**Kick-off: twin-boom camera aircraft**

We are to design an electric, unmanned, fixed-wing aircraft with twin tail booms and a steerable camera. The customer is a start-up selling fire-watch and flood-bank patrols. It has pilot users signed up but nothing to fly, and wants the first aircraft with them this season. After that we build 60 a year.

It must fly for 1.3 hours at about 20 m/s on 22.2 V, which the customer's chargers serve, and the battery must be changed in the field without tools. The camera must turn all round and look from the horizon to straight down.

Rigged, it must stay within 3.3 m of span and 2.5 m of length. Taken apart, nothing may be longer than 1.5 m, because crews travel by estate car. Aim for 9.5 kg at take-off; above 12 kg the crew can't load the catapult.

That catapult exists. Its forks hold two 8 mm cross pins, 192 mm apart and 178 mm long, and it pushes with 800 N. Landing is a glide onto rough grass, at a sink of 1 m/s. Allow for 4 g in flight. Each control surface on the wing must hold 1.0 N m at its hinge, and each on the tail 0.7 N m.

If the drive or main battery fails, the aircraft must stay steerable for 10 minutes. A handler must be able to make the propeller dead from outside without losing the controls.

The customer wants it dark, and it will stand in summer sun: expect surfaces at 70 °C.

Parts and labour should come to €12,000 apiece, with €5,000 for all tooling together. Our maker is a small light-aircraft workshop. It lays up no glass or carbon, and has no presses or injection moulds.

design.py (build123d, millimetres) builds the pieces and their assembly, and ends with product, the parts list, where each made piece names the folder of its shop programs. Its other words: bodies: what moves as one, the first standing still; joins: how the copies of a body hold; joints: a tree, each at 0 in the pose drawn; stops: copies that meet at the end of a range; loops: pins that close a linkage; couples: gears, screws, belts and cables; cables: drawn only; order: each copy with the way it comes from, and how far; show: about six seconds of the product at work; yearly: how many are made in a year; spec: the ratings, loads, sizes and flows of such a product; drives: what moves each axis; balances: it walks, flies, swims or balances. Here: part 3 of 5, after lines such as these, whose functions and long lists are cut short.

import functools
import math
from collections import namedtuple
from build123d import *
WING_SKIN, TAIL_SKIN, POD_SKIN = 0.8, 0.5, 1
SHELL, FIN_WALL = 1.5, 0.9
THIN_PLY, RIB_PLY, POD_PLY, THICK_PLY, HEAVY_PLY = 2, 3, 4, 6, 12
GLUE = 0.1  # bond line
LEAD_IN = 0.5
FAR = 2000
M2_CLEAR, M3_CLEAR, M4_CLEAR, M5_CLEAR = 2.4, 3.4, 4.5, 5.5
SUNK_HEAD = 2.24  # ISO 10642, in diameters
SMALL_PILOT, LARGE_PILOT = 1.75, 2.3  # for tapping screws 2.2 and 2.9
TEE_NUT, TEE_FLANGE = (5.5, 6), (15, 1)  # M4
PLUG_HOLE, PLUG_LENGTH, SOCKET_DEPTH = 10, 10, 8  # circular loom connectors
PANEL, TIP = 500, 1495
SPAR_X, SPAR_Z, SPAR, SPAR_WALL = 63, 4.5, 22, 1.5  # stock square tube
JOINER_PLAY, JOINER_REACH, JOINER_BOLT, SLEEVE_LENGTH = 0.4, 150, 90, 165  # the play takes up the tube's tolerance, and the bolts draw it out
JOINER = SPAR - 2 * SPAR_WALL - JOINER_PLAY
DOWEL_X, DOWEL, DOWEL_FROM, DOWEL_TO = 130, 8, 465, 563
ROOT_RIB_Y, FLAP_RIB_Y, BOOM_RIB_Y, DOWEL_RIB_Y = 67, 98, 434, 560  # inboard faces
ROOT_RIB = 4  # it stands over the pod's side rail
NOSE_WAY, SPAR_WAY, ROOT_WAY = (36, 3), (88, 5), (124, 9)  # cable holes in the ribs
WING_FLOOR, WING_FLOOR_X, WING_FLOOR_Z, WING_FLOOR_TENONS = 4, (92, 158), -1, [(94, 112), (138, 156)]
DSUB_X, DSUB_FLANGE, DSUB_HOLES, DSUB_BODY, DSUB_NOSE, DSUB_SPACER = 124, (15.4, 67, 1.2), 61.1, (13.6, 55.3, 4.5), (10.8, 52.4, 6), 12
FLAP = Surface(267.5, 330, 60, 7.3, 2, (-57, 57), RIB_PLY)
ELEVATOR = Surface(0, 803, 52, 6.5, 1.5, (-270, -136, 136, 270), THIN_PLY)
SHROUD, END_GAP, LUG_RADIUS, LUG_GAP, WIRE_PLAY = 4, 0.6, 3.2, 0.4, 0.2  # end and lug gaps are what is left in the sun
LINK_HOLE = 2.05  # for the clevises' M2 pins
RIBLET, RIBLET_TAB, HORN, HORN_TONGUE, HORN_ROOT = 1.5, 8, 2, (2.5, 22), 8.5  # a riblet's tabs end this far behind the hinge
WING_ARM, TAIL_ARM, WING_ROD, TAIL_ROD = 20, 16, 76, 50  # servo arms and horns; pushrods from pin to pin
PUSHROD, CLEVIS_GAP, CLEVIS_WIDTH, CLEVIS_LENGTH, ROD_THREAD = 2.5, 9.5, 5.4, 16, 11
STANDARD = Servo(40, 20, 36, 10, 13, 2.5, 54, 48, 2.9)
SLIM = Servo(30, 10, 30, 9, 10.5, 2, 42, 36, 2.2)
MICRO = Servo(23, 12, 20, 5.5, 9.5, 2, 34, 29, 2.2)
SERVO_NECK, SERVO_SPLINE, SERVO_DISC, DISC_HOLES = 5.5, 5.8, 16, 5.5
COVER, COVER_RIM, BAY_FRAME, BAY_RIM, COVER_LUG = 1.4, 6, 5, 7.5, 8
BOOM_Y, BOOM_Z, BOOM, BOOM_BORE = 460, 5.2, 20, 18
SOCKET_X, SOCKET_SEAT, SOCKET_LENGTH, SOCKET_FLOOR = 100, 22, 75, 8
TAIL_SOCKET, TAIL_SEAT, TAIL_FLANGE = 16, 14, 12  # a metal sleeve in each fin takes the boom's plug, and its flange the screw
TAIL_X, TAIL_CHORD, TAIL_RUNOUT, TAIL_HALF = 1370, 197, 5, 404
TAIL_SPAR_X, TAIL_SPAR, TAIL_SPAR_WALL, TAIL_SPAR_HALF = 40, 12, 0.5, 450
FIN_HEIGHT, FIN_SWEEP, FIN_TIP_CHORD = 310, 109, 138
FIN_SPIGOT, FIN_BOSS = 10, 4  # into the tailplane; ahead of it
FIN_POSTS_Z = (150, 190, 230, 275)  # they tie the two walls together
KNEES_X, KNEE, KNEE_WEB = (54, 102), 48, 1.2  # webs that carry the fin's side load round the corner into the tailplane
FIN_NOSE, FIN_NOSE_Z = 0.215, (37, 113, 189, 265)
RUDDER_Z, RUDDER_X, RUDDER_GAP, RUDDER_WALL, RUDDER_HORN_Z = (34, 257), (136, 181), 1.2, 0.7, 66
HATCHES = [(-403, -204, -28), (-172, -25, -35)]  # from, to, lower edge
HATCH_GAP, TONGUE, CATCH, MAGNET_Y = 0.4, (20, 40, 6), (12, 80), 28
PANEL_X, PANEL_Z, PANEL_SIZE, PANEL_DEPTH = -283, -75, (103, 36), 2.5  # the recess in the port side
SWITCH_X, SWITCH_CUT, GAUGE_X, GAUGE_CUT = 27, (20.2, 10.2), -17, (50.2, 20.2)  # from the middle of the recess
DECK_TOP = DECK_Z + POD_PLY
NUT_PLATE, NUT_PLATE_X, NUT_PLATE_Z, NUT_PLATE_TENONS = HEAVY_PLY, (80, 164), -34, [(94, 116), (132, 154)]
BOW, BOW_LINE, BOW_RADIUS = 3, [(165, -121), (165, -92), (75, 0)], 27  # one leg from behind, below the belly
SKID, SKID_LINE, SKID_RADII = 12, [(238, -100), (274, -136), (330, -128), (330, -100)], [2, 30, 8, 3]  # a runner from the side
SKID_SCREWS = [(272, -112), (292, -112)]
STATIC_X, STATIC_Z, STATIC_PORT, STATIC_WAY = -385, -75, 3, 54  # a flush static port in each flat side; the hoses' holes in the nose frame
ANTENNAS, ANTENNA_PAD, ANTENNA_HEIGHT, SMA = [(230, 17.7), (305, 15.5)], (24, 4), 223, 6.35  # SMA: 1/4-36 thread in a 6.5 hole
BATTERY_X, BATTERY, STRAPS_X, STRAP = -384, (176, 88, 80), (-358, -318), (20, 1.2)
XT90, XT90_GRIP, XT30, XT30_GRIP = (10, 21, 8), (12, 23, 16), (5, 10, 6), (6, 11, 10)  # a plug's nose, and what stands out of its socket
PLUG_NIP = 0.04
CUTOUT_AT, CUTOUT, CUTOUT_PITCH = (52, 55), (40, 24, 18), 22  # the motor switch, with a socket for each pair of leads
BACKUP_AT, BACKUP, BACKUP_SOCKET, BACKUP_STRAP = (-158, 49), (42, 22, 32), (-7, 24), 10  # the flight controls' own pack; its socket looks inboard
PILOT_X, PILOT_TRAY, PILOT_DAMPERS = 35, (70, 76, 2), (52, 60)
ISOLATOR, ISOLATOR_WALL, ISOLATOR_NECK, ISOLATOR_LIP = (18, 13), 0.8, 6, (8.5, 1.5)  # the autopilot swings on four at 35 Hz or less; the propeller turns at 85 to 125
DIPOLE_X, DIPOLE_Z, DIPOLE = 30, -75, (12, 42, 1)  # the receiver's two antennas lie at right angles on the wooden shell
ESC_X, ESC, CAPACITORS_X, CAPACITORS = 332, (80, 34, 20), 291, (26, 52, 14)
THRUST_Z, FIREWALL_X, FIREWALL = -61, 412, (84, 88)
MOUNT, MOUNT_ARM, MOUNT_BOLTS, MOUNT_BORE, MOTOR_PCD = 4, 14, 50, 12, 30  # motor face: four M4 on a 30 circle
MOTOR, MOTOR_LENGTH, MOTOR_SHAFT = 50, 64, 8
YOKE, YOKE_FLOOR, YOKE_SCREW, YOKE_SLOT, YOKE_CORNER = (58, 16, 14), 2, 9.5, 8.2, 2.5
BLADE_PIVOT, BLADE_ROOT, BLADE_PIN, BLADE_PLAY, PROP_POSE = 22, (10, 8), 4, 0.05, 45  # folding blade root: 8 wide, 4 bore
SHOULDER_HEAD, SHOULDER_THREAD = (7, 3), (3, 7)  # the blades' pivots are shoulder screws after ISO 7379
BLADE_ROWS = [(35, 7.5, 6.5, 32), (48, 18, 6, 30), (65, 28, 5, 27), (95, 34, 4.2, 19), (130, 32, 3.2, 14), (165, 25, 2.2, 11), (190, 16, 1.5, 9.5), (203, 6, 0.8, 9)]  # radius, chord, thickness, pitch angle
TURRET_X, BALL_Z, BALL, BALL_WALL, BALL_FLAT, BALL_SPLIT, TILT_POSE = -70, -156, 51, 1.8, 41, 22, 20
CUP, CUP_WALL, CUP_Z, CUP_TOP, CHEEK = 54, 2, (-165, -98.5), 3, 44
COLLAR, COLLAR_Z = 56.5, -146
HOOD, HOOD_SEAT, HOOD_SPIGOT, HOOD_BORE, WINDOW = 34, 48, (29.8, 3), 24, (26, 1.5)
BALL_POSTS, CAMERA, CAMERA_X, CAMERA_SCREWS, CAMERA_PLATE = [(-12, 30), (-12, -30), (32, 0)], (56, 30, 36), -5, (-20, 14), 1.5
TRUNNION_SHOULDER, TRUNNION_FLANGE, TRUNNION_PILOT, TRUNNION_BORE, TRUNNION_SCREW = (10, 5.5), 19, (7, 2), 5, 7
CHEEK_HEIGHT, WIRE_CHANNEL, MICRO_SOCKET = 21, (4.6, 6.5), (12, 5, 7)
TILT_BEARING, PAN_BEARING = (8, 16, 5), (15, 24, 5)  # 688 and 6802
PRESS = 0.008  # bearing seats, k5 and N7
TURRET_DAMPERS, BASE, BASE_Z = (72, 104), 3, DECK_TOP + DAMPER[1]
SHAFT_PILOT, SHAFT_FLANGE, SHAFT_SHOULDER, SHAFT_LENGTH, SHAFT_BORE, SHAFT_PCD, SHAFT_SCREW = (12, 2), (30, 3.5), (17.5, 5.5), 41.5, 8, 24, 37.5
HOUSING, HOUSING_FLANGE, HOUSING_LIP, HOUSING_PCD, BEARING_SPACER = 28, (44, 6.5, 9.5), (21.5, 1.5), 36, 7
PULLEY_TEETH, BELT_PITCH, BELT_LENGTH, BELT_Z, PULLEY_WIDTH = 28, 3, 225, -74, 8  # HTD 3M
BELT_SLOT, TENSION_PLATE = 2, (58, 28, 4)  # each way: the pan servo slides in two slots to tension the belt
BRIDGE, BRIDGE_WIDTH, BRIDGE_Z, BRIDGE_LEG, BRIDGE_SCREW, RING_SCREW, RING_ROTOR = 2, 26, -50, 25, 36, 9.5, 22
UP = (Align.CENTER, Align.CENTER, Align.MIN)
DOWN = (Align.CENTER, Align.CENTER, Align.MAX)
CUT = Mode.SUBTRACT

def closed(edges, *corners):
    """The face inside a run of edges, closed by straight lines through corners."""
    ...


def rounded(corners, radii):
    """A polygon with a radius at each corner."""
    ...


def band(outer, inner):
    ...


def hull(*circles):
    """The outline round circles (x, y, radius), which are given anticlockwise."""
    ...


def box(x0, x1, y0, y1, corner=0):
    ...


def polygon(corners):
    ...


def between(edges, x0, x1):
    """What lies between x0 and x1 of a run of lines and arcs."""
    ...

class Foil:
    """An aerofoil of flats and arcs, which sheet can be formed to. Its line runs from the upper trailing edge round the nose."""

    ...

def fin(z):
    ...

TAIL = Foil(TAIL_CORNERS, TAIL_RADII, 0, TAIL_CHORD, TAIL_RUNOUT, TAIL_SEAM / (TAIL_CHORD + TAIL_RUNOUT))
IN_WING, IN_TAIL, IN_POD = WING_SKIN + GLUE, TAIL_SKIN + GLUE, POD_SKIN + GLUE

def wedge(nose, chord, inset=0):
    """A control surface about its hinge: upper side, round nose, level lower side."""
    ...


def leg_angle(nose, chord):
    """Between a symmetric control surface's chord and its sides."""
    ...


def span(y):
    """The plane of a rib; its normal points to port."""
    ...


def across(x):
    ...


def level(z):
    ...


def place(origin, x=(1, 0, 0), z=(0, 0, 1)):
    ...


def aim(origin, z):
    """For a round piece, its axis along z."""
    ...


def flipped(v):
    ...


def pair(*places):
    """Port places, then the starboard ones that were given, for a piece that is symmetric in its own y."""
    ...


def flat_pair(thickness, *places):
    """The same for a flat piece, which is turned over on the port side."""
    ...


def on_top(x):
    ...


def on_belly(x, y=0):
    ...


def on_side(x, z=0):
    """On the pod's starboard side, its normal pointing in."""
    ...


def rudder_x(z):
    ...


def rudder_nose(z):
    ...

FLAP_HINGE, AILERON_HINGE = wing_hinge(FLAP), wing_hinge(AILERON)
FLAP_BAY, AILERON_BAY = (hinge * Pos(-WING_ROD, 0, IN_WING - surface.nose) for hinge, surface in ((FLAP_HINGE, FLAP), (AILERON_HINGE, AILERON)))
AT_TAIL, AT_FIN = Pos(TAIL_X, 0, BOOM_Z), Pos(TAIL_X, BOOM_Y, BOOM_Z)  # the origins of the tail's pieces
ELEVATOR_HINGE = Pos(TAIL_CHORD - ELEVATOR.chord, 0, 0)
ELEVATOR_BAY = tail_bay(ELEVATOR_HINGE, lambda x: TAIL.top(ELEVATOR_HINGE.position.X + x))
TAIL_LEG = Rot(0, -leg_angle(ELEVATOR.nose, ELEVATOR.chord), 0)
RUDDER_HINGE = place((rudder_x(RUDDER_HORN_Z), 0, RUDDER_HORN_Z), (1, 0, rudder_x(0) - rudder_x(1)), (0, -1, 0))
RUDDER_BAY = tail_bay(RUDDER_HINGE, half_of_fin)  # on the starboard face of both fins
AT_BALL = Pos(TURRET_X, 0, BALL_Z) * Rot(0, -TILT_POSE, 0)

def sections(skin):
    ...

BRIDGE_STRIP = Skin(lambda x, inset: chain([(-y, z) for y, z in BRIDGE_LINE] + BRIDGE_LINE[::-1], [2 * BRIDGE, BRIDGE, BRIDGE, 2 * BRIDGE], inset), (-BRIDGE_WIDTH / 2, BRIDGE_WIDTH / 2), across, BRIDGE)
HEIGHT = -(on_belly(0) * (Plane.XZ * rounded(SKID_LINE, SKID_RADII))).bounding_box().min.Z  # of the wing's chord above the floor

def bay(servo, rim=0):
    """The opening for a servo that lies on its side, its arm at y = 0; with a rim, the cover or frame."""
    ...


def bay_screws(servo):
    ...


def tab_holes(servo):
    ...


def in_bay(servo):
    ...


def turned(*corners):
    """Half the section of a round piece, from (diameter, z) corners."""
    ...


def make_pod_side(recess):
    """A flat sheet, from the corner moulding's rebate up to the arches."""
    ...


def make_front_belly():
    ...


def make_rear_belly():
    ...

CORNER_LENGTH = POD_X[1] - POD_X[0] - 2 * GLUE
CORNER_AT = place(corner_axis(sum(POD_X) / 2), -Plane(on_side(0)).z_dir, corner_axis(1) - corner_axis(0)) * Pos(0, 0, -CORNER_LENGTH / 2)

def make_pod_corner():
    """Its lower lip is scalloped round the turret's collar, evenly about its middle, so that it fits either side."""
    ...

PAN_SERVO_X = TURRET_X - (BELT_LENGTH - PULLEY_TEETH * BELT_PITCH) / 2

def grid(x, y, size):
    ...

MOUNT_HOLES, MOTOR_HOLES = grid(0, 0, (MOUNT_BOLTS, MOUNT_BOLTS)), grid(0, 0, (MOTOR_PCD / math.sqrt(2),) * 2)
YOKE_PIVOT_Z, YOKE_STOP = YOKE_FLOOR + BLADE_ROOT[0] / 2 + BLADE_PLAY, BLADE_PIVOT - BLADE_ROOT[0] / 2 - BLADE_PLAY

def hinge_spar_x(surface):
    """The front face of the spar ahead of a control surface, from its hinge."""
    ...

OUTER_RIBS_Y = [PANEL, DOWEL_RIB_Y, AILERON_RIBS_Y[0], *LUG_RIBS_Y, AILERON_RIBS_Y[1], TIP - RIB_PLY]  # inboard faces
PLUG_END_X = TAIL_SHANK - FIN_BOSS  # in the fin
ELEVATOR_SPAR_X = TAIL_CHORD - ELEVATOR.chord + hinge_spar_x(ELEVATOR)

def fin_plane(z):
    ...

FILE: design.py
def fin_solid(inset):
    """The end of the tailplane, mitred into the starboard fin."""
    face = lambda z: fin(z).face(fin(z).end - 8.5 * inset, inset)
    mitre = face(0).transform_geometry(Matrix([[1, 0, 0, 0], [0, -1, 0, 0], [0, 1, 1, 0], [0, 0, 0, 1]]))
    heights = (RUDDER_Z[0] - 12, FIN_HEIGHT - 1.5 * inset)
    with BuildPart() as solid:
        loft([span(TAIL_HALF - BOOM_Y + 1.5 * inset) * face(0), mitre, *(fin_plane(z) * face(z) for z in heights)], ruled=True)
    return solid.part


def rudder_gap(z, more):
    r, edge = rudder_nose(z) + 0.8 + more, -SHROUD - more
    lip = math.sqrt(r * r - edge * edge)
    return level(z) * Pos(rudder_x(z), 0) * closed([Edge.make_three_point_arc((edge, lip), (-r, 0), (edge, -lip))], (edge, -20), (90, -20), (90, 20), (edge, 20))


def fin_nose_zone(z0, z1, aft):
    """A slab across the fin's nose, reaching aft of the nose panels' edge by so much."""
    return span(0) * polygon([(-20, z0), (fin(z0).seam + aft, z0), (fin(z1).seam + aft, z1), (-20, z1)])


def fin_nose_section(z, outside, inside, aft):
    return fin_plane(z) * band(fin(z).ahead(fin(z).seam + aft, outside), fin(z).ahead(fin(z).seam + aft, inside))

def make_fin(side):
    """A fin with the tailplane's end and the seat of the boom's socket; side is 1 to starboard."""
    hand = lambda shape: shape if side > 0 else mirror(shape, Plane.XZ)
    outside, inside = hand(fin_solid(0)), hand(fin_solid(FIN_WALL))
    low, high = RUDDER_Z[0] - RUDDER_GAP, RUDDER_Z[1] + RUDDER_GAP
    inboard, socket_end, elevator_x = side * (TAIL_HALF - BOOM_Y), PLUG_END_X + GLUE, TAIL_CHORD - ELEVATOR.chord
    with BuildPart() as room:
        add(inside)
        loft([rudder_gap(low - SHELL, FIN_WALL), rudder_gap(high + SHELL, FIN_WALL)], ruled=True, mode=CUT)
        extrude(fin_nose_zone(FIN_NOSE_Z[0] - 1, FIN_NOSE_Z[-1] + 1, 0.8), 20, both=True, mode=CUT)
        extrude(fin_nose_zone(FIN_NOSE_Z[-1], FIN_HEIGHT, -23), 20, both=True, mode=CUT)
        extrude(RUDDER_BAY * level(BAY_FRAME).location * bay(SLIM, BAY_RIM), -8, mode=CUT)
        with Locations(across(0)):
            Cylinder(BOOM / 2, socket_end + SOCKET_DEPTH, align=UP, mode=CUT)
        with Locations(aim((TAIL_SPAR_X, 0, 0), (0, -side, 0))):
            Cylinder(TAIL_SPAR / 2 + SHELL, BOOM_Y, align=UP, mode=CUT)
        with Locations(span(0) * Pos(elevator_x, 0)):
            Cylinder(2, 2 * BOOM_Y, mode=CUT)
        with Locations(RUDDER_WIRE_AT * Pos(0, 0, -3)):
            Cylinder(1.8, FIN_HEIGHT, align=UP, mode=CUT)
        with Locations(*(span(0) * Pos((fin(z).seam + rudder_x(z)) / 2, z) for z in FIN_POSTS_Z)):
            Cylinder(1.5, 30, mode=CUT)
        with Locations(*((x, -side * 10, 10) for x in KNEES_X)):
            Box(KNEE_WEB, KNEE, KNEE, mode=CUT)
    with BuildPart() as body:
        add(outside)
        extrude(span(inboard) * TAIL.rib(ELEVATOR_SPAR_X + THIN_PLY, IN_TAIL), FIN_SPIGOT, dir=(0, -side, 0))
        with Locations(across(-FIN_BOSS)):
            Cylinder(BOOM / 2, FIN_BOSS + TAIL_SPAR_X, align=UP)
        add(room.part, mode=CUT)
        with BuildSketch(span(inboard)):
            add([TAIL.window(62, 90, 2.2), TAIL.window(112, 124, 2.2), TAIL.window(17, 21, 2.2)])
        extrude(amount=FIN_SPIGOT + 1, both=True, mode=CUT)
        loft([rudder_gap(low, 0), rudder_gap(high, 0)], ruled=True, mode=CUT)
        loft([fin_nose_section(z, -2, FIN_WALL - GLUE / 2, 0) for z in (FIN_NOSE_Z[0], FIN_NOSE_Z[-1])], ruled=True, mode=CUT)
        for z0, z1 in zip(FIN_NOSE_Z, FIN_NOSE_Z[1:]):
            extrude(fin_nose_zone(z0 + 1.5, z1 - 1.5, -1.2), 20, both=True, mode=CUT)
            with Locations(across(fin((z0 + z1) / 2).seam) * Pos(0, (z0 + z1) / 2)):
                Cylinder(3, 10, mode=CUT)
        with Locations(across(-FIN_BOSS)):
            Cylinder(TAIL_SOCKET / 2 + GLUE, socket_end + FIN_BOSS, align=UP, mode=CUT)
            Cone(TAIL_SOCKET / 2 + GLUE + LEAD_IN, TAIL_SOCKET / 2, LEAD_IN + GLUE, align=UP, mode=CUT)
            Cylinder(PLUG_HOLE / 2, socket_end + FIN_BOSS + 9, align=UP, mode=CUT)
        with Locations(aim((TAIL_SPAR_X, side * (TAIL_SPAR_HALF + GLUE - BOOM_Y), 0), (0, -side, 0))):
            Cylinder(TAIL_SPAR / 2 + GLUE, BOOM_Y, align=UP, mode=CUT)
        with Locations(span(0) * Pos(elevator_x, 0)):
            Cylinder((ELEVATOR.wire + WIRE_PLAY) / 2, 2 * BOOM_Y, mode=CUT)
        with Locations(RUDDER_WIRE_AT * Pos(0, 0, -1)):
            Cylinder((ELEVATOR.wire + WIRE_PLAY) / 2, FIN_HEIGHT, align=UP, mode=CUT)
        extrude(RUDDER_BAY * bay(SLIM, COVER_RIM + 0.3), -5, mode=CUT)
        extrude(RUDDER_BAY * bay(SLIM), BAY_FRAME + 1, mode=CUT)
        with Locations(RUDDER_BAY), Locations(*bay_screws(SLIM)):
            Cylinder(SMALL_PILOT / 2, BAY_FRAME + 1, align=UP, mode=CUT)
    return body.part


RUDDER_WIRE_AT = aim((rudder_x(RUDDER_Z[0] - 6), 0, RUDDER_Z[0] - 6), Plane(RUDDER_HINGE).y_dir)


def make_fin_nose(number):
    with BuildPart() as panel:
        loft([fin_nose_section(z, 0, FIN_WALL - 1.5 * GLUE, -GLUE) for z in (FIN_NOSE_Z[number - 1] + GLUE, FIN_NOSE_Z[number] - GLUE)], ruled=True)
    return panel.part


def rudder_section(z, inset):
    nose, chord = rudder_nose(z), fin(z).end - rudder_x(z)
    return level(z) * Pos(rudder_x(z), 0) * Rot(0, 0, leg_angle(nose, chord)) * closed(between(wedge(nose, math.sqrt(chord**2 - nose**2), inset), -FAR, chord - 0.8 - 9 * inset))


def make_rudder():
    horn = RUDDER_HINGE * TAIL_LEG
    with BuildPart() as room:
        loft([rudder_section(z, RUDDER_WALL) for z in (RUDDER_Z[0] + 2, RUDDER_Z[1] - 2)], ruled=True)
        with Locations(horn):
            Box(2 * HORN_TONGUE[1] + 4, HORN + 2.4, 30, mode=CUT)
    with BuildPart() as rudder:
        loft([rudder_section(z, 0) for z in RUDDER_Z], ruled=True)
        add(room.part, mode=CUT)
        extrude(horn * level(GLUE).location * box(HORN_TONGUE[0] - GLUE, HORN_TONGUE[1] + GLUE, -HORN / 2 - GLUE, HORN / 2 + GLUE), -12, mode=CUT)
        with Locations(RUDDER_WIRE_AT):
            Cylinder((ELEVATOR.wire + WIRE_PLAY) / 2, FIN_HEIGHT, align=UP, mode=CUT)
        with Locations(*((rudder_x(z) + dx, 0, z) for z in RUDDER_Z for dx in (10, 24))):
            Cylinder(1.75, 6, mode=CUT)
    return rudder.part


# ================================================================ turret
def make_turret_collar():
    with BuildPart() as collar:
        inside, top = 2 * (COLLAR - SHELL), DECK_TOP + SHELL
        revolve(turned((inside, COLLAR_Z), (2 * COLLAR - 2 * LEAD_IN, COLLAR_Z), (2 * COLLAR, COLLAR_Z + LEAD_IN), (2 * COLLAR, DECK_TOP), (2 * COLLAR + 3, DECK_TOP), (2 * COLLAR + 3, top), (inside, top)), Axis.Z)
    return collar.part


def ring_of(count, diameter, start=0):
    return [(diameter / 2 * math.cos(math.radians(start + 360 * k / count)), diameter / 2 * math.sin(math.radians(start + 360 * k / count))) for k in range(count)]


SHAFT_HOLES, HOUSING_HOLES = ring_of(3, SHAFT_PCD), ring_of(3, HOUSING_PCD)
TRUNNION_Y = BALL_FLAT - TILT_BEARING[2]  # its tip
TILT_SERVO_AT = place((0, -CHEEK + 1, 0), z=(0, -1, 0))  # in the ball
DISC_SEAT = CHEEK + 4


def make_turret_yoke():
    """An upturned cup that turns in the collar, notched at the front for the lens, with a cheek on each side of the ball.
    The ball goes up into it wired: the trunnion's pilot and the wires slide along open slots in the starboard cheek."""
    with BuildPart() as yoke:
        with Locations((0, 0, CUP_Z[0])):
            Cylinder(CUP, CUP_Z[1] - CUP_Z[0], align=UP)
        chamfer(yoke.edges().filter_by(GeomType.CIRCLE), LEAD_IN)
        with BuildSketch(level(CUP_Z[0])):
            Circle(CUP - CUP_WALL)
            add([box(-12, 12, CHEEK, FAR), box(-12, 12, -FAR, -CHEEK)], mode=CUT)
        extrude(amount=CHEEK_HEIGHT, mode=CUT)
        with Locations((0, 0, CUP_Z[0] + CHEEK_HEIGHT)):
            Cylinder(CUP - CUP_WALL, CUP_Z[1] - CUP_TOP - CUP_Z[0] - CHEEK_HEIGHT, align=UP, mode=CUT)
        extrude(across(0) * box(-HOOD / 2 - 1.5, HOOD / 2 + 1.5, BALL_Z - 30, BALL_Z + HOOD / 2 + 2, 12), -CUP - 1, mode=CUT)
        Hole(SHAFT_PILOT[0] / 2 + GLUE, -2 * BALL_Z)
        with Locations(*SHAFT_HOLES):
            Hole(M3_CLEAR / 2, -2 * BALL_Z)
        with Locations((0, 0, CUP_Z[1])), PolarLocations(35, 4, 45):
            Cylinder(12, 3 * CUP_TOP, mode=CUT)
        extrude(span(CHEEK) * hull((0, BALL_Z, TRUNNION_PILOT[0] / 2 + GLUE), (0, CUP_Z[0] - 4, TRUNNION_PILOT[0] / 2 + LEAD_IN)), TRUNNION_PILOT[1] + 2 * GLUE, dir=(0, 1, 0), mode=CUT)
        extrude(level(CUP_Z[0]) * box(-WIRE_CHANNEL[0] / 2, WIRE_CHANNEL[0] / 2, 0, CHEEK + WIRE_CHANNEL[1], 1), CHEEK_HEIGHT, mode=CUT)
        with Locations(*(aim((side * x, y, BALL_Z), (0, y, 0)) for x, y in ((DISC_HOLES, -DISC_SEAT), (TRUNNION_SCREW, DISC_SEAT)) for side in (-1, 1))):
            Cylinder(M2_CLEAR / 2, 12, mode=CUT)
            Cylinder(2.3, 12, align=UP, mode=CUT)
    return yoke.part


def ball_body(inset):
    """The ball about its tilt axis y, flat on both sides; the lens looks along -x."""
    with BuildPart() as body:
        Sphere(BALL - inset, rotation=(90, 0, 0))
        Box(FAR, 2 * (BALL_FLAT - inset), FAR, mode=Mode.INTERSECT)
    return body.part


PLATE_Y = (CAMERA[1] / 2, CAMERA[1] / 2 + CAMERA_PLATE)
CAP_SCREW_Y = PLATE_Y[1] + 3.5


def make_ball_shell():
    tabs = TILT_SERVO_AT * Pos(0, 0, -MICRO.tab_at)
    with BuildPart() as room:
        add(ball_body(BALL_WALL))
        with Locations(*(span(PLATE_Y[0]) * Pos(x, z) for x, z in BALL_POSTS)):
            Cylinder(3, FAR, align=UP, mode=CUT)
        with Locations(tabs), Locations(*tab_holes(MICRO)):
            Cylinder(2.8, 20, align=UP, mode=CUT)
        with Locations(across(HOOD_SPIGOT[1] + 1 - HOOD_SEAT)):
            Cylinder(HOOD / 2, 20, align=DOWN, mode=CUT)
    with BuildPart() as shell:
        add(ball_body(0))
        add(room.part, mode=CUT)
        split(bisect_by=span(BALL_SPLIT))
        split(bisect_by=across(-HOOD_SEAT))
        with Locations(across(-HOOD_SEAT)):
            Cylinder(HOOD_SPIGOT[0] / 2 + GLUE, 16, mode=CUT)
        with Locations(span(-BALL_FLAT)):
            Cylinder(MICRO.width / 2, 8, mode=CUT)
        with Locations(*(span(PLATE_Y[0]) * Pos(x, z) for x, z in BALL_POSTS)):
            Cylinder(SMALL_PILOT / 2, 10, align=UP, mode=CUT)
        with Locations(tabs), Locations(*tab_holes(MICRO)):
            Cylinder(SMALL_PILOT / 2, 5.5, align=UP, mode=CUT)
    return shell.part


def make_ball_cap():
    rim = math.sqrt((BALL - BALL_WALL) ** 2 - BALL_SPLIT**2) - 2 * GLUE
    with BuildPart() as room:
        add(ball_body(BALL_WALL))
        with Locations(span(TRUNNION_Y - 1.5)):
            Cylinder(TILT_BEARING[1] / 2 + 2.5, 20, align=DOWN, mode=CUT)
        with Locations(*(span(0) * Pos(x, z) for x, z in BALL_POSTS)):
            Cylinder(3.8, 2 * BALL, mode=CUT)
    with BuildPart() as cap:
        add(ball_body(0))
        add(room.part, mode=CUT)
        split(bisect_by=span(BALL_SPLIT), keep=Keep.BOTTOM)
        revolve(polygon([(rim - 1.5, BALL_SPLIT - 2.5), (rim - LEAD_IN, BALL_SPLIT - 2.5), (rim, BALL_SPLIT - 2), (rim, BALL_SPLIT + 2), (rim - 1.5, BALL_SPLIT + 2)]), Axis.Y)
        with Locations(*(span(PLATE_Y[1]) * Pos(x, z) for x, z in BALL_POSTS)):
            Cylinder(3.8, BALL_SPLIT - PLATE_Y[1], align=DOWN)
            Cylinder(M2_CLEAR / 2, 12, mode=CUT)
        with Locations(*(span(CAP_SCREW_Y) * Pos(x, z) for x, z in BALL_POSTS)):
            Cylinder(2.4, BALL, align=DOWN, mode=CUT)
        with Locations(span(TRUNNION_Y)):
            Cylinder(TILT_BEARING[1] / 2 + GLUE / 2, 10, align=DOWN, mode=CUT)
            Cylinder(TILT_BEARING[1] / 2 - 1, 10, mode=CUT)
    return cap.part


def make_camera_plate():
    with BuildPart() as plate:
        with BuildSketch():
            add(hull(*((x, z, 4.5) for x, z in BALL_POSTS[:1]), (CAMERA_SCREWS[0], 0, 6), *((x, z, 4.5) for x, z in BALL_POSTS[1:])))
            with Locations(*BALL_POSTS, *((x, 0) for x in CAMERA_SCREWS)):
                Circle(M2_CLEAR / 2, mode=CUT)
            Circle(6, mode=CUT)
        extrude(amount=CAMERA_PLATE)
    return plate.part


HOOD_LENGTH = HOOD_SPIGOT[1] + BALL - HOOD_SEAT
HOOD_OUTSIDE = [(HOOD_SPIGOT[0] - 2 * LEAD_IN, 0), (HOOD_SPIGOT[0], LEAD_IN), HOOD_SPIGOT, (HOOD, HOOD_SPIGOT[1])]
HOOD_INSIDE = [(WINDOW[0] + 2 * LEAD_IN, HOOD_LENGTH), (WINDOW[0], HOOD_LENGTH - LEAD_IN), (WINDOW[0], HOOD_LENGTH - WINDOW[1] - 1), (HOOD_BORE, HOOD_LENGTH - WINDOW[1] - 1), (HOOD_BORE, 0)]


def make_lens_hood():
    with BuildPart() as hood:
        revolve(turned(*HOOD_OUTSIDE, (HOOD, HOOD_LENGTH - LEAD_IN), (HOOD - 2 * LEAD_IN, HOOD_LENGTH), *HOOD_INSIDE), Axis.Z)
    return hood.part


TRUNNION_SEAT, TRUNNION_FACE = TILT_BEARING[0] + PRESS, CHEEK - TRUNNION_Y
TRUNNION_LENGTH, TRUNNION_HOLES = TRUNNION_FACE + TRUNNION_PILOT[1], [(0, -TRUNNION_SCREW), (0, TRUNNION_SCREW)]
TRUNNION_OUTSIDE = [(TRUNNION_SEAT - 0.6, 0), (TRUNNION_SEAT, 0.3), (TRUNNION_SEAT, TILT_BEARING[2]), (TRUNNION_SHOULDER[0], TILT_BEARING[2]), TRUNNION_SHOULDER, (TRUNNION_FLANGE, TRUNNION_SHOULDER[1]), (TRUNNION_FLANGE, TRUNNION_FACE)]
TRUNNION_NOSE = [(TRUNNION_PILOT[0] - 0.6, TRUNNION_LENGTH), (TRUNNION_PILOT[0], TRUNNION_LENGTH - 0.3), (TRUNNION_PILOT[0], TRUNNION_FACE)]


def make_trunnion():
    """A flanged bush that is pressed into its bearing on the bench; the ball's wires run straight through it."""
    with BuildPart() as trunnion:
        revolve(turned(*TRUNNION_OUTSIDE, *TRUNNION_NOSE[::-1], (TRUNNION_BORE, TRUNNION_LENGTH), (TRUNNION_BORE, 0)), Axis.Z)
        with Locations(*TRUNNION_HOLES):
            Hole(2 / 2)
    return trunnion.part


SHAFT_SEAT = PAN_BEARING[0] + PRESS
SHAFT_OUTSIDE = [(SHAFT_SEAT - 2 * LEAD_IN, SHAFT_LENGTH), (SHAFT_SEAT, SHAFT_LENGTH - LEAD_IN), (SHAFT_SEAT, SHAFT_SHOULDER[1]), SHAFT_SHOULDER, (SHAFT_SHOULDER[0], SHAFT_FLANGE[1]), SHAFT_FLANGE, (SHAFT_FLANGE[0], 0)]
SHAFT_NOSE = [(SHAFT_PILOT[0] - 2 * LEAD_IN, -SHAFT_PILOT[1]), (SHAFT_PILOT[0], LEAD_IN - SHAFT_PILOT[1]), (SHAFT_PILOT[0], 0)]


def make_pan_shaft():
    with BuildPart() as shaft:
        revolve(turned(*SHAFT_OUTSIDE, *SHAFT_NOSE[::-1], (SHAFT_BORE, -SHAFT_PILOT[1]), (SHAFT_BORE, SHAFT_LENGTH)), Axis.Z)
        with Locations(*SHAFT_HOLES):
            Hole(3 / 2)
        with Locations(Plane.YZ * Pos(0, SHAFT_SCREW)):
            Cylinder(3 / 2, SHAFT_SEAT, align=UP, mode=CUT)
    return shaft.part


HOUSING_LENGTH, HOUSING_SEAT = HOUSING_LIP[1] + 2 * PAN_BEARING[2] + BEARING_SPACER, PAN_BEARING[1] - PRESS
HOUSING_TOP = [(HOUSING - 2 * LEAD_IN, HOUSING_LENGTH), (HOUSING, HOUSING_LENGTH - LEAD_IN), (HOUSING, HOUSING_FLANGE[2]), (HOUSING_FLANGE[0], HOUSING_FLANGE[2]), HOUSING_FLANGE[:2]]
HOUSING_FOOT = [(HOUSING - 2 * LEAD_IN, 0), (HOUSING, LEAD_IN), (HOUSING, HOUSING_FLANGE[1])]
HOUSING_INSIDE = [(HOUSING_SEAT + 0.6, HOUSING_LENGTH), (HOUSING_SEAT, HOUSING_LENGTH - 0.3), (HOUSING_SEAT, HOUSING_LIP[1]), HOUSING_LIP, (HOUSING_LIP[0], 0)]


def make_pan_housing():
    with BuildPart() as housing:
        revolve(turned(*HOUSING_TOP, *HOUSING_FOOT[::-1], *HOUSING_INSIDE[::-1]), Axis.Z)
        with Locations(*HOUSING_HOLES):
            Hole(3 / 2)
    return housing.part


SPACER_OUTSIDE = PAN_BEARING[1] - GLUE


def make_bearing_spacer():
    with BuildPart() as spacer:
        Cylinder(SPACER_OUTSIDE / 2, BEARING_SPACER, align=UP)
        Hole(HOUSING_LIP[0] / 2)
    return spacer.part


PAN_SERVO_AT = place((PAN_SERVO_X - TURRET_X, 0, BASE_Z + STANDARD.tab_at), (0, 1, 0))  # from the pan axis
PAN_TABS = [(PAN_SERVO_X - TURRET_X, x) for x, _ in tab_holes(STANDARD)]
BASE_TAPPED = [(0, BRIDGE_SCREW), (0, -BRIDGE_SCREW)]


def make_turret_base():
    x, y = (size / 2 for size in TURRET_DAMPERS)
    servo = PAN_SERVO_X - TURRET_X
    with BuildPart() as base:
        with BuildSketch():
            add(hull((x, -y, 6), (x, y, 6), (-x, y, 6), (servo - 13, 15, 5), (servo - 13, -35, 5), (-x, -y, 6)))
            Circle(HOUSING / 2 + GLUE, mode=CUT)
            with Locations(*grid(0, 0, TURRET_DAMPERS), *HOUSING_HOLES):
                Circle(M3_CLEAR / 2, mode=CUT)
            with Locations((servo, -STANDARD.offset)):
                Rectangle(STANDARD.width + 2 * BELT_SLOT, STANDARD.length + 0.4, mode=CUT)
            with Locations(*PAN_TABS):
                SlotCenterToCenter(2 * BELT_SLOT, M3_CLEAR, mode=CUT)
            with Locations((-40, 0)):
                RectangleRounded(28, 76, 10, mode=CUT)
            with Locations((31, 0)):
                RectangleRounded(12, 80, 5, mode=CUT)
        extrude(amount=BASE)
        with Locations(*BASE_TAPPED):
            Hole(3 / 2)
    return base.part


def make_tension_plate():
    """It lies on the base round the pan servo's case, and is the nut of both screws, which lock the belt's tension from below."""
    with BuildPart() as plate:
        with BuildSketch():
            with Locations((-STANDARD.offset, 0)):
                RectangleRounded(*TENSION_PLATE[:2], 4)
                Rectangle(STANDARD.length + 0.4, STANDARD.width + 0.4, mode=CUT)
        extrude(amount=TENSION_PLATE[2])
        with Locations(*tab_holes(STANDARD)):
            Hole(3 / 2)
    return plate.part


def make_slip_ring_bridge(tapped_holes=True):
    with BuildPart() as bridge:
        loft(sections(BRIDGE_STRIP), ruled=True)
        Hole(5)
        with Locations((0, BRIDGE_SCREW), (0, -BRIDGE_SCREW)):
            Hole(M3_CLEAR / 2)
        if tapped_holes:
            with Locations((RING_SCREW, 0), (-RING_SCREW, 0)):
                Hole(2 / 2)
    return bridge.part


PULLEY = PULLEY_TEETH * BELT_PITCH / math.pi - 0.76  # over the teeth


def pulley_rim(flange_z):
    """The toothed rim of an HTD 3M pulley, from z = 0, with one flange. The two pulleys' flanges lie on opposite sides, so that the belt slides straight on."""
    with BuildPart() as rim:
        with BuildSketch():
            Circle(PULLEY / 2)
            with PolarLocations(PULLEY / 2, PULLEY_TEETH):
                SlotOverall(2.5, 1.8, mode=CUT)
        extrude(amount=PULLEY_WIDTH)
        with Locations((0, 0, flange_z)):
            Cylinder(PULLEY / 2 + 2, 1, align=UP)
    return rim.part


PULLEY_FLAT, DRIVE_FOOT = 10.5, BELT_Z - BASE_Z - STANDARD.tab_at - 1


def make_pan_pulley():
    top = CUP_Z[1] + SHAFT_LENGTH - BELT_Z
    with BuildPart() as pulley:
        add(pulley_rim(-1))
        Cylinder(SHAFT_SHOULDER[0] / 2, 2, align=DOWN)
        with BuildSketch(level(PULLEY_WIDTH)):
            Circle(PULLEY_FLAT + 1)
            add(box(PULLEY_FLAT, FAR, -FAR, FAR), mode=CUT)
        extrude(amount=top - PULLEY_WIDTH)
        Hole(SHAFT_SEAT / 2 + GLUE / 2)
        with Locations(Plane.YZ * Pos(0, CUP_Z[1] + SHAFT_SCREW - BELT_Z)):
            Cylinder(M3_CLEAR / 2, PULLEY, align=UP, mode=CUT)
    return pulley.part


def make_drive_pulley():
    with BuildPart() as pulley:
        add(pulley_rim(PULLEY_WIDTH))
        Cylinder(PULLEY / 2 - 2, DRIVE_FOOT, align=DOWN)
        with Locations((0, 0, 1)):
            Cylinder(9, PULLEY_WIDTH, align=UP, mode=CUT)
        Hole(2.6)
        with Locations((DISC_HOLES, 0), (-DISC_HOLES, 0)):
            Hole(M2_CLEAR / 2)
    return pulley.part


# ================================================================ bought parts
HEADS = {"ISO4762": {3: (5.5, 3, 2.5), 4: (7, 4, 3), 5: (8.5, 5, 4)}, "ISO7380": {3: (5.7, 1.65, 2), 4: (7.6, 2.2, 2.5)}, "ISO7045": {2: (4, 1.6, 1.2)}, "TAPPING": {2.2: (4.2, 1.8, 1.2), 2.9: (5.5, 2.4, 1.6)}}


@functools.cache
def make_screw(name):
    kind, size = name.split()
    d, length = map(float, size.lstrip("M").split("x"))
    with BuildPart() as screw:
        if kind == "ISO10642":
            revolve(turned((0, 0), (SUNK_HEAD * d, 0), (d, (1 - SUNK_HEAD) * d / 2), (d, -length), (0, -length)), Axis.Z)
            height, key = 0, HEADS["ISO7380"][d][2]
        else:
            head, height, key = HEADS[kind][d]
            point = 0.8 * d if kind == "TAPPING" else 0.12 * d
            crown = [(head, 0.9 * height), (0.9 * head, height)] if kind == "ISO4762" else [(head, 0.3 * height), (0.6 * head, height)]
            revolve(turned((0, height), *crown[::-1], (head, 0), (d, 0), (d, point - length), (0.2 * d if kind == "TAPPING" else 0.76 * d, -length), (0, -length)), Axis.Z)
        with BuildSketch(level(height)):
            RegularPolygon(key / 2, 6, major_radius=False)
        extrude(amount=-0.55 * (height or d), mode=CUT)
    return screw.part


def make_shoulder_screw():
    """The blade turns on its ground shoulder, which reaches through both cheeks of the yoke and seats the nut."""
    (head, height), (d, length), shoulder, grip = SHOULDER_HEAD, SHOULDER_THREAD, BLADE_PIN - 0.02, YOKE[1]
    with BuildPart() as screw:
        revolve(turned((0, height), (head, height), (head, 0), (shoulder, 0), (shoulder, -grip), (d, -grip), (d, -grip - length), (0, -grip - length)), Axis.Z)
        chamfer([screw.edges().filter_by(GeomType.CIRCLE).sort_by(Axis.Z)[end] for end in (0, -1)], 0.3)
        with BuildSketch(level(height)):
            RegularPolygon(1, 6, major_radius=False)
        extrude(amount=-2, mode=CUT)
    return screw.part


def make_ring(bore, outside, width):
    """Washers and bearing rings."""
    with BuildPart() as ring:
        Cylinder(outside / 2, width, align=UP)
        Hole(bore / 2)
    return ring.part


def make_insert(d, length):
    with BuildPart() as insert:
        Cylinder((d + 1) / 2, length, align=DOWN)
        Hole(d / 2)
    return insert.part


def make_tee_nut():
    """Its prongs aren't drawn"""
    with BuildPart() as nut:
        Cylinder(TEE_FLANGE[0] / 2, TEE_FLANGE[1], align=UP)
        Cylinder(TEE_NUT[0] / 2, TEE_NUT[1], align=DOWN)
        Hole(4 / 2)
    return nut.part


def make_nut(d, flats, height, collar=0):
    with BuildPart() as nut:
        with BuildSketch():
            RegularPolygon(flats / 2, 6, major_radius=False)
        extrude(amount=height)
        Cylinder(flats / 2 - 0.2, height + collar, align=UP)
        Hole(d / 2)
    return nut.part


def make_bearing_rings(bore, outside, width):
    inner = bore + 0.325 * (outside - bore)
    return make_ring(bore, inner, width), make_ring(inner + 0.1, outside, width)


def make_servo(servo):
    """The case; the shaft is z, and the arm's middle lies at z = 0."""
    with BuildPart() as case:
        with BuildSketch(level(-SERVO_NECK)):
            with Locations((-servo.offset, 0)):
                RectangleRounded(servo.length, servo.width, 1.5)
        extrude(amount=-servo.height)
        with BuildSketch(level(-servo.tab_at)):
            with Locations((-servo.offset, 0)):
                RectangleRounded(servo.span, servo.width - 1, 2)
            with Locations(*tab_holes(servo)):
                Circle(servo.screw / 2 + 0.15, mode=CUT)
        extrude(amount=-servo.tab)
        with Locations((0, 0, -SERVO_NECK)):
            Cylinder(min(servo.width / 2 - 0.5, 6), 2, align=UP)
        Cylinder(SERVO_SPLINE / 2 + 0.03, 10, align=DOWN, mode=CUT)
    return case.part


def make_servo_output(arm):
    """The 25-tooth spline with the arm, or without one the tapped disc, that the servo is sold with."""
    with BuildPart() as output:
        with BuildSketch():
            if arm:
                add(hull((0, 0, 4), (arm, 0, 2.6)))
                with Locations((arm, 0)):
                    Circle(LINK_HOLE / 2, mode=CUT)
            else:
                Circle(SERVO_DISC / 2)
                with Locations((DISC_HOLES, 0), (-DISC_HOLES, 0)):
                    Circle(1, mode=CUT)
        extrude(amount=1, both=True)
        Cylinder(4, 3.4, align=DOWN)
        Cylinder(SERVO_SPLINE / 2, 9.9, align=DOWN)
        if arm:
            Cylinder(2.5, 2.6, align=UP)
    return output.part


def make_clevis():
    with BuildPart() as clevis:
        with BuildSketch():
            add(hull((0, 0, 2.5), (CLEVIS_GAP - 1, 0, 2.5)))
        extrude(amount=CLEVIS_WIDTH / 2, both=True)
        with Locations(across(CLEVIS_GAP - 1)):
            Cylinder(2.3, CLEVIS_LENGTH - CLEVIS_GAP + 1, align=UP)
            Cylinder(PUSHROD / 2, CLEVIS_LENGTH, align=UP, mode=CUT)
        Box(2 * (CLEVIS_GAP - 2), 10, HORN + 0.3, mode=CUT)
        Hole(LINK_HOLE / 2)
    return clevis.part


def make_loom_socket():
    """A keyed eight-way panel socket; it mates at z = 0."""
    with BuildPart() as socket:
        Cylinder(PLUG_HOLE / 2 - GLUE, SOCKET_DEPTH, align=DOWN)
        with BuildSketch():
            Circle(3.3)
            add(box(2.7, 5, -5, 5), mode=CUT)
        extrude(amount=-4.5, mode=CUT)
    return socket.part


def make_loom_plug():
    with BuildPart() as plug:
        Cylinder(PLUG_HOLE / 2 - GLUE, PLUG_LENGTH, align=UP)
        with BuildSketch():
            Circle(3.1)
            add(box(2.5, 5, -5, 5), mode=CUT)
        extrude(amount=-4)
    return plug.part


def dsub_nose(more):
    """The D that keys it."""
    x, y = DSUB_NOSE[0] / 2 + more, DSUB_NOSE[1] / 2 + more
    return rounded([(-x, -y), (x, 2 - y), (x, y - 2), (-x, y)], [2.5 + more] * 4)


def make_dsub(plug):
    """One half of the wing's connector: the flange lies on z = 0, with the wires' side below it. The plug's flange has two clinched nuts."""
    with BuildPart() as half:
        with BuildSketch():
            RectangleRounded(*DSUB_FLANGE[:2], 1.5)
        extrude(amount=DSUB_FLANGE[2])
        with BuildSketch():
            RectangleRounded(*DSUB_BODY[:2], 2.5)
        extrude(amount=-DSUB_BODY[2])
        extrude(level(DSUB_FLANGE[2]) * dsub_nose(0.6 * plug), DSUB_NOSE[2])
        if plug:
            extrude(level(DSUB_FLANGE[2]) * dsub_nose(GLUE), DSUB_NOSE[2], mode=CUT)
        with GridLocations(0, DSUB_HOLES, 1, 2):
            if plug:
                Cylinder(2.4, 4, align=UP)
            Hole(3 / 2 if plug else M3_CLEAR / 2)
    return half.part


def make_micro_socket():
    with BuildPart() as socket:
        Box(*MICRO_SOCKET, align=DOWN)
        with Locations((0, 0, -MICRO_SOCKET[2])):
            Box(MICRO_SOCKET[0] - 1.4, MICRO_SOCKET[1] - 1.4, 3, align=UP, mode=CUT)
    return socket.part


def make_micro_plug():
    with BuildPart() as plug:
        Box(MICRO_SOCKET[0] - 1.5, MICRO_SOCKET[1] - 1.5, 3, align=UP)
        Box(*MICRO_SOCKET[:2], 3, align=DOWN)
    return plug.part


def make_static_port():
    """Its face lies flush with the pod's side, at z = 0; the hose leaves forward."""
    with BuildPart() as port:
        Cylinder(STATIC_PORT / 2, IN_POD, align=UP)
        with Locations((0, 0, IN_POD)):
            Cylinder(5, 1, align=UP)
            Box(6, 5, 8, align=UP)
        Hole(0.5, 6)
    return port.part


def make_antenna():
    """The sheath, which is the same for both bands."""
    with BuildPart() as antenna:
        revolve(turned((0, 7.5), (SMA, 7.5), (SMA, 0), (ANTENNA_PAD[0], 0), (ANTENNA_PAD[0], 17), (18, 21), (16, 21), (14, 110), (11, 114), (7, ANTENNA_HEIGHT - 2), (4, ANTENNA_HEIGHT), (0, ANTENNA_HEIGHT)), Axis.Z)
    return antenna.part


def make_antenna_jack():
    with BuildPart() as jack:
        with BuildSketch():
            RegularPolygon(4, 6, major_radius=False)
        extrude(amount=-2)
        Cylinder(SMA / 2, 10, align=UP)
        Cylinder(2.2, 8, align=DOWN)
    return jack.part


def make_module(length, width, height, corner=3):
    """A boxed unit, standing on z = 0."""
    with BuildPart() as module:
        with BuildSketch():
            RectangleRounded(length, width, corner)
        extrude(amount=height)
        chamfer(module.edges().group_by(Axis.Z)[-1], min(corner / 2, 1.5))
    return module.part


def make_battery():
    """With a webbing handle over its centre of gravity."""
    with BuildPart() as battery:
        add(make_module(*BATTERY))
        with BuildSketch(Plane.YZ * Pos(0, BATTERY[2])):
            add(polygon([(-36, 0), (36, 0), (22, 11), (-22, 11)]))
            add(polygon([(-34, 0), (34, 0), (21.6, 9.8), (-21.6, 9.8)]), mode=CUT)
        extrude(amount=STRAP[0] / 2, both=True)
    return battery.part


def make_speed_controller():
    with BuildPart() as controller:
        add(make_module(*ESC))
        with Locations((0, 0, ESC[2])), GridLocations(0, 5, 1, 6):
            Box(ESC[0] - 20, 2.5, 8, mode=CUT)
    return controller.part


def make_autopilot():
    with BuildPart() as pilot:
        add(make_module(70, 44, 14))
        with Locations((-6, 0, 14)):
            Box(38, 38, 8, align=UP)
        with Locations((25, 0, 14)), GridLocations(0, 12, 1, 3):
            Box(5, 9, 4, align=DOWN, mode=CUT)
    return pilot.part


def make_socket_box(size, *xs):
    """The current sensor and the motor switch: a boxed unit with XT90 sockets that look up."""
    with BuildPart() as module:
        add(make_module(*size))
        with Locations(*((x, 0, size[2]) for x in xs)):
            Box(XT90[0] - PLUG_NIP, XT90[1] - PLUG_NIP, XT90[2], align=DOWN, mode=CUT)
    return module.part


def make_power_plug(nose, grip):
    with BuildPart() as plug:
        Box(*nose, align=DOWN)
        add(make_module(*grip, grip[0] / 6))
    return plug.part


IN_BACKUP = place((BACKUP_SOCKET[0], -BACKUP[1] / 2, BACKUP_SOCKET[1]), (0, 0, 1), (0, -1, 0))


def make_backup_battery():
    with BuildPart() as battery:
        add(make_module(*BACKUP))
        with Locations(IN_BACKUP):
            Box(XT30[0] - PLUG_NIP, XT30[1] - PLUG_NIP, XT30[2], align=DOWN, mode=CUT)
    return battery.part


def make_strap(width, height, floor, breadth=STRAP[0]):
    """Round a pack of this section and the floor under it."""
    with BuildPart() as strap:
        with BuildSketch(Plane.YZ):
            add(box(-width / 2 - STRAP[1], width / 2 + STRAP[1], -floor - STRAP[1], height + STRAP[1], STRAP[1]))
            add(box(-width / 2, width / 2, -floor, height), mode=CUT)
        extrude(amount=breadth / 2, both=True)
    return strap.part

def make_slide_switch():
    """Bezel and slider stay below the rim of the recess, so that a hand that grips the pod doesn't move it."""
    with BuildPart() as switch:
        Box(SWITCH_CUT[0] + 4, SWITCH_CUT[1] + 4, 1, align=UP)
        Box(SWITCH_CUT[0] - 2 * GLUE, SWITCH_CUT[1] - 2 * GLUE, 8, align=DOWN)
        with Locations((0, 0, 1)):
            Box(14, 6, 1, mode=CUT)
            with Locations((-3, 0, 0)):
                Box(7, 5, 2)
    return switch.part


def make_battery_gauge():
    with BuildPart() as gauge:
        Box(GAUGE_CUT[0] + 3, GAUGE_CUT[1] + 3, 1.5, align=UP)
        Box(GAUGE_CUT[0] - 2 * GLUE, GAUGE_CUT[1] - 2 * GLUE, 9, align=DOWN)
        with Locations((0, 0, 1.5)):
            Box(GAUGE_CUT[0] - 6, GAUGE_CUT[1] - 6, 0.5, align=DOWN, mode=CUT)
    return gauge.part


def make_pillar(across_flats, height, sides):
    """The turret's rubber dampers and the spacers: an M3 stud below, an M3 hole above."""
    with BuildPart() as pillar:
        with BuildSketch():
            RegularPolygon(across_flats / 2, sides, major_radius=False) if sides else Circle(across_flats / 2)
        extrude(amount=height)
        Cylinder(3 / 2, 4, align=DOWN)
        with Locations((0, 0, height)):
            Hole(3 / 2, 6)
    return pillar.part


def make_damping_ball():
    """A thin hollow bulb; a neck with a lip at each end buttons into a tray. It stands on z = 0."""
    waist, (lip, lip_height), tray = ISOLATOR_LIP[0] / 2, ISOLATOR_LIP, PILOT_TRAY[2]
    bulb = lambda inset: closed([Edge.make_three_point_arc((waist - inset / 2, 1 + inset), (ISOLATOR[0] / 2 - inset, ISOLATOR[1] / 2), (waist - inset / 2, ISOLATOR[1] - 1 - inset))], (0, ISOLATOR[1] - 1 - inset), (0, 1 + inset))
    with BuildPart() as ball:
        end = revolve(turned((0, 1), (lip, 1), (lip, 0), (ISOLATOR_NECK, 0), (ISOLATOR_NECK, -tray), (lip, -tray), (ISOLATOR_NECK, -tray - lip_height), (0, -tray - lip_height)), Axis.Z)
        mirror(end, level(ISOLATOR[1] / 2))
        revolve(Plane.XZ * bulb(0), Axis.Z)
        revolve(Plane.XZ * bulb(ISOLATOR_WALL), Axis.Z, mode=CUT)
        Hole(ISOLATOR_NECK / 2 - 1.5)
    return ball.part


def make_motor_stator():
    with BuildPart() as stator:
        revolve(turned((6.06, 0), (42, 0), (46, 4), (46, 8), (18, 8), (18, 12), (41, 12), (41, 42), (6.06, 42)), Axis.Z)
        with Locations(*MOTOR_HOLES):
            Cylinder(4 / 2, 8, align=UP, mode=CUT)
    return stator.part


def make_motor_rotor():
    with BuildPart() as rotor:
        revolve(turned((0, 1), (6, 1), (6, 42.1), (10, 42.1), (10, 45), (42, 45), (42, 9), (MOTOR, 9), (MOTOR, 47), (40, 51), (26, 51), (26, MOTOR_LENGTH), (MOTOR_SHAFT - 0.05, MOTOR_LENGTH), (MOTOR_SHAFT - 0.05, MOTOR_LENGTH + 12), (0, MOTOR_LENGTH + 12)), Axis.Z)
        with Locations((0, 0, 48)), PolarLocations(17, 6):
            Cylinder(3, 8, mode=CUT)
        with Locations((YOKE_SCREW, 0, MOTOR_LENGTH), (-YOKE_SCREW, 0, MOTOR_LENGTH)):
            Hole(3 / 2, 9)
    return rotor.part


def make_blade():
    """About its pivot y; it reaches out along x."""
    with BuildPart() as blade:
        with BuildSketch(Plane.XZ):
            add(closed([Edge.make_three_point_arc((0, BLADE_ROOT[0] / 2), (-BLADE_ROOT[0] / 2, 0), (0, -BLADE_ROOT[0] / 2))], (15, -BLADE_ROOT[0] / 2), (15, BLADE_ROOT[0] / 2)))
        extrude(amount=BLADE_ROOT[1] / 2, both=True)
        fillet([e for f in blade.faces().filter_by(Axis.Y) for e in f.edges() if e.center().X < 14], YOKE_CORNER + 0.2)
        loft([across(r - BLADE_PIVOT) * Rot(0, 0, -pitch) * hull((0.3 - chord / 2, 0, 0.3), ((chord - thick) / 2, 0, thick / 2)) for r, chord, thick, pitch in BLADE_ROWS])
        with Locations(Plane.XZ):
            Hole((BLADE_PIN + BLADE_PLAY) / 2)
    return blade.part


def make_camera():
    with BuildPart() as camera:
        with Locations((CAMERA_X, 0, 0)):
            Box(*CAMERA)
        chamfer(camera.edges().filter_by(Axis.X), 2)
        with Locations(across(CAMERA_X - CAMERA[0] / 2)):
            Cylinder(11, 6, align=DOWN)
        with Locations(*(span(CAMERA[1] / 2) * Pos(x, 0) for x in CAMERA_SCREWS)):
            Cylinder(1, 4, align=UP, mode=CUT)
    return camera.part


def make_belt():
    """Drawn without its teeth"""
    with BuildPart() as belt:
        with BuildSketch():
            add(hull((0, 0, PULLEY / 2 + 1.3), (PAN_SERVO_X - TURRET_X, 0, PULLEY / 2 + 1.3)))
            add(hull((0, 0, PULLEY / 2), (PAN_SERVO_X - TURRET_X, 0, PULLEY / 2)), mode=CUT)
        extrude(amount=6)
    return belt.part


def make_slip_ring():
    with BuildPart() as ring:
        Cylinder(12.5, 2, align=UP)
        Cylinder(6.2, 20, align=UP)
        Cylinder(SHAFT_BORE / 2, 8, align=UP, mode=CUT)
        with Locations((RING_SCREW, 0), (-RING_SCREW, 0)):
            Hole(M2_CLEAR / 2)
    return ring.part


# ================================================================ where the copies stand; port comes before starboard
LIFT, HOME, OVER = Pos(0, 0, HEIGHT), [Location()], Rot(180, 0, 0)
FORE, AFT, PORT, STARBOARD, ABOVE, BELOW = (Vector(v) for v in ((-1, 0, 0), (1, 0, 0), (0, -1, 0), (0, 1, 0), (0, 0, 1), (0, 0, -1)))


def fitted(piece, places):
    return [LIFT * at * piece for at in places]


def spread(at, points, z=0, turn=Location()):
    return [at * Pos(x, y, z) * turn for x, y in points]


def on_level(points, z, turn=Location()):
    return spread(Location(), points, z, turn)


def ribs(thickness, *ys):
    return flat_pair(thickness, *(span(y + thickness).location for y in ys))


def spanwise(x, y, z):
    """Its own z runs to starboard, its own x up."""
    return place((x, y, z), ABOVE, STARBOARD)


def cap_places(foil, y, inset, cap, share=None):
    """Under the upper and the lower skin, running to starboard from y; at the seam, unless a share of the chord is given."""
    places, x = [], lambda dy: foil(y + dy).at(share) if share else foil(y + dy).seam
    for height in (Foil.top, Foil.bottom):
        point = lambda dy, dx: Vector(x(dy) + dx, y + dy, height(foil(y + dy), x(dy) + dx, inset + cap[1] / 2))
        along, aft = point(1, 0) - point(0, 0), point(0, 1) - point(0, 0)
        places.append(place(point(0, 0), along.cross(aft.cross(along)), along))
    return places


def edge_place(foil, y):
    """On the centre of the nose's arc, running to port from y."""
    here, next_ = (Vector(centre.X, at, centre.Y) for at in (y, y - 0.2) for centre in [foil(at).line()[7].arc_center])
    return place(here, ABOVE.cross(next_ - here), next_ - here)


def hinge_spar_place(surface, hinge):
    along = Plane(hinge).y_dir
    return place(hinge.position + AFT * hinge_spar_x(surface), along, along.cross(ABOVE))


def along_hinge(hinge, start):
    return hinge * spanwise(0, start, 0)


Control = namedtuple("Control", "name horn bay servo arm clevises")


def control(name, horn, seat, servo, length):
    """A servo's arm and its surface's horn are parallel and equally long."""
    down, along = -Plane(horn).z_dir, Plane(servo).z_dir
    pins = [at.position + down * length for at in (servo, horn)]
    return Control(name, horn, seat, servo, place(servo.position, down, along), [place(a, b - a, along) for a, b in (pins, pins[::-1])])


FINS = [Pos(0, -2 * BOOM_Y, 0) * AT_FIN, AT_FIN]
WING_CONTROLS = [
    control(f"{side} {name}", *places, WING_ARM)
    for name, hinge, seat in (("flap", FLAP_HINGE, FLAP_BAY), ("aileron", AILERON_HINGE, AILERON_BAY))
    for side, *places in zip(("left", "right"), pair(hinge), pair(seat), pair(seat * in_bay(STANDARD)))
]
TAIL_CONTROLS = [
    control(name, at * hinge * TAIL_LEG, at * seat, at * seat * in_bay(SLIM), TAIL_ARM)
    for name, at, hinge, seat in (("elevator", AT_TAIL, ELEVATOR_HINGE, ELEVATOR_BAY), ("left rudder", FINS[0], RUDDER_HINGE, RUDDER_BAY), ("right rudder", FINS[1], RUDDER_HINGE, RUDDER_BAY))
]
CONTROLS = WING_CONTROLS + TAIL_CONTROLS
FLAPS, AILERONS, ELEVATORS = ([c.horn for c in some] for some in (WING_CONTROLS[:2], WING_CONTROLS[2:], TAIL_CONTROLS[:1]))
COVER_SCREWS = [at for k, c in enumerate(CONTROLS) for at in spread(c.bay, [(x, -y if k in (0, 2) else y) for x, y in bay_screws(STANDARD if k < 4 else SLIM)], -COVER, OVER)]
ROD_AT = Pos(CLEVIS_GAP, 0, 0) * Rot(0, 90, 0)
FLAP_WIRE = FLAP.middle + FLAP.length / 2 - FLAP_RIB_Y
DOWEL_PIN, OUTER_CAP = (DOWEL, DOWEL_TO - DOWEL_FROM, 1), TIP - PANEL - 2 * LEAD_IN
STRINGER_FROM = ROOT_RIB_Y + ROOT_RIB + GLUE
INNER_STRINGER, OUTER_STRINGER = BOOM_RIB_Y - GLUE - STRINGER_FROM, round(OUTER_RIBS_Y[4] + RIB_PLY - PANEL)

AT_BELLY, AT_PANEL = on_belly(0), pair(on_side(PANEL_X, PANEL_Z))[0]
SIDES = flat_pair(POD_SKIN, on_side(0))
CORNERS = [place(flipped((CORNER_AT * Pos(0, 0, CORNER_LENGTH)).position), flipped(Plane(CORNER_AT).x_dir), -flipped(Plane(CORNER_AT).z_dir)), CORNER_AT]
SKIDS = [AT_BELLY * at for at in ribs(SKID, BOW_LINE[0][0])]
SKID_BOLTS = [AT_BELLY * at for at in pair(*(spanwise(x, BOW_LINE[0][0] + SKID, z) for x, z in SKID_SCREWS))]
DIPOLES = [on_belly(DIPOLE_X) * Pos(0, 0, IN_POD), pair(on_side(DIPOLE_X, DIPOLE_Z))[0] * Pos(0, 0, IN_POD)]
AT_DSUB_SOCKET, AT_DSUB_PLUG = Pos(DSUB_X, 0, NUT_PLATE_Z + NUT_PLATE + DSUB_SPACER), Pos(DSUB_X, 0, WING_FLOOR_Z) * OVER
JOINERS = [place((SPAR_X - JOINER / 2, side * PANEL, SPAR_Z - JOINER_PLAY / 2), STARBOARD, AFT) for side in (-1, 1)]
CATCHES = [on_top(end - CATCH[0] / 2 - 2) * Pos(0, 0, -IN_POD - POD_PLY) for _, end, _ in HATCHES]
MAGNETS = [(0, -MAGNET_Y), (0, MAGNET_Y)]
JACKS = [Pos(x, 0, z - ANTENNA_PAD[1]) for x, z in ANTENNAS]
AT_BACKUP, AT_CUTOUT, CUTOUT_SOCKETS = Pos(*BACKUP_AT, DECK_TOP), Pos(*CUTOUT_AT, DECK_TOP), (-CUTOUT_PITCH / 2, CUTOUT_PITCH / 2)
SWITCH_PLUGS, PILOT_Z = [AT_CUTOUT * Pos(x, 0, CUTOUT[2]) for x in CUTOUT_SOCKETS], DECK_TOP + PILOT_TRAY[2] + ISOLATOR[1]
JOINER_BOLTS = [(SPAR_X, side * (PANEL + way * JOINER_BOLT)) for way in (-1, 1) for side in (-1, 1)]
PANEL_PLUGS = pair(spanwise(NOSE_WAY[0], PANEL, NOSE_WAY[1]))
BOOM_FRONTS = [place((SOCKET_X + SOCKET_FLOOR, side * BOOM_Y, BOOM_Z), STARBOARD, AFT) for side in (-1, 1)]
BOOM_ENDS = pair(place((TAIL_X + PLUG_END_X, BOOM_Y, BOOM_Z), BELOW, FORE))
NOSES_Y = [side * (ELEVATOR.lugs[3] + way * (ELEVATOR.lugs[3] - ELEVATOR.lugs[2]) / 2) for side in (-1, 1) for way in (-1, 1)]

AT_FIREWALL, AT_ESC = place((FIREWALL_X, 0, THRUST_Z), STARBOARD, AFT), place((ESC_X, FIREWALL[0] / 2 - RIB_PLY, THRUST_Z), AFT, PORT)
AT_MOTOR, AT_CAPACITORS = AT_FIREWALL * Pos(0, 0, THICK_PLY + MOUNT), Pos(CAPACITORS_X, 0, THRUST_Z - FIREWALL[1] / 2 + RIB_PLY)
AT_ROTOR = AT_MOTOR * Rot(0, 0, -PROP_POSE)
AT_YOKE = AT_ROTOR * Pos(0, 0, MOTOR_LENGTH)
BLADES = [AT_YOKE * Rot(0, 0, turn) * Pos(BLADE_PIVOT, 0, YOKE_PIVOT_Z) for turn in (0, 180)]

AT_PAN, AT_TILT = Pos(TURRET_X, 0, 0), Pos(TURRET_X, 0, BALL_Z)
AT_SHAFT = AT_PAN * Pos(0, 0, CUP_Z[1])
PAN_BEARINGS = [AT_SHAFT * Pos(0, 0, SHAFT_SHOULDER[1] + z) for z in (0, PAN_BEARING[2] + BEARING_SPACER)]
AT_DRIVE_PULLEY = Pos(PAN_SERVO_X, 0, BELT_Z) * Rot(0, 0, 90)
AT_RING, AT_TRUNNION = AT_PAN * Pos(0, 0, BRIDGE_Z + BRIDGE), AT_TILT * spanwise(0, TRUNNION_Y, 0)
AT_HOOD = AT_BALL * aim((HOOD_SPIGOT[1] - HOOD_SEAT, 0, 0), FORE)
AT_MICRO = AT_PAN * Pos(0, CHEEK + 0.5, CUP_Z[1] - CUP_TOP)
DISC_POINTS = [(-DISC_HOLES, 0), (DISC_HOLES, 0)]

if __name__ == "__main__":
    pan_inner, pan_outer = make_bearing_rings(*PAN_BEARING)
    tilt_inner, tilt_outer = make_bearing_rings(*TILT_BEARING)
    assembly = Compound(children=[
        *fitted(make_pod_side(recess=True), SIDES[:1]),  # Left pod side
        *fitted(make_pod_side(recess=False), SIDES[1:]),  # Right pod side
        *fitted(make_front_belly(), [AT_BELLY]),  # Front belly
        *fitted(make_rear_belly(), [AT_BELLY]),  # Rear belly
        *fitted(make_pod_corner(), CORNERS),  # Pod corner
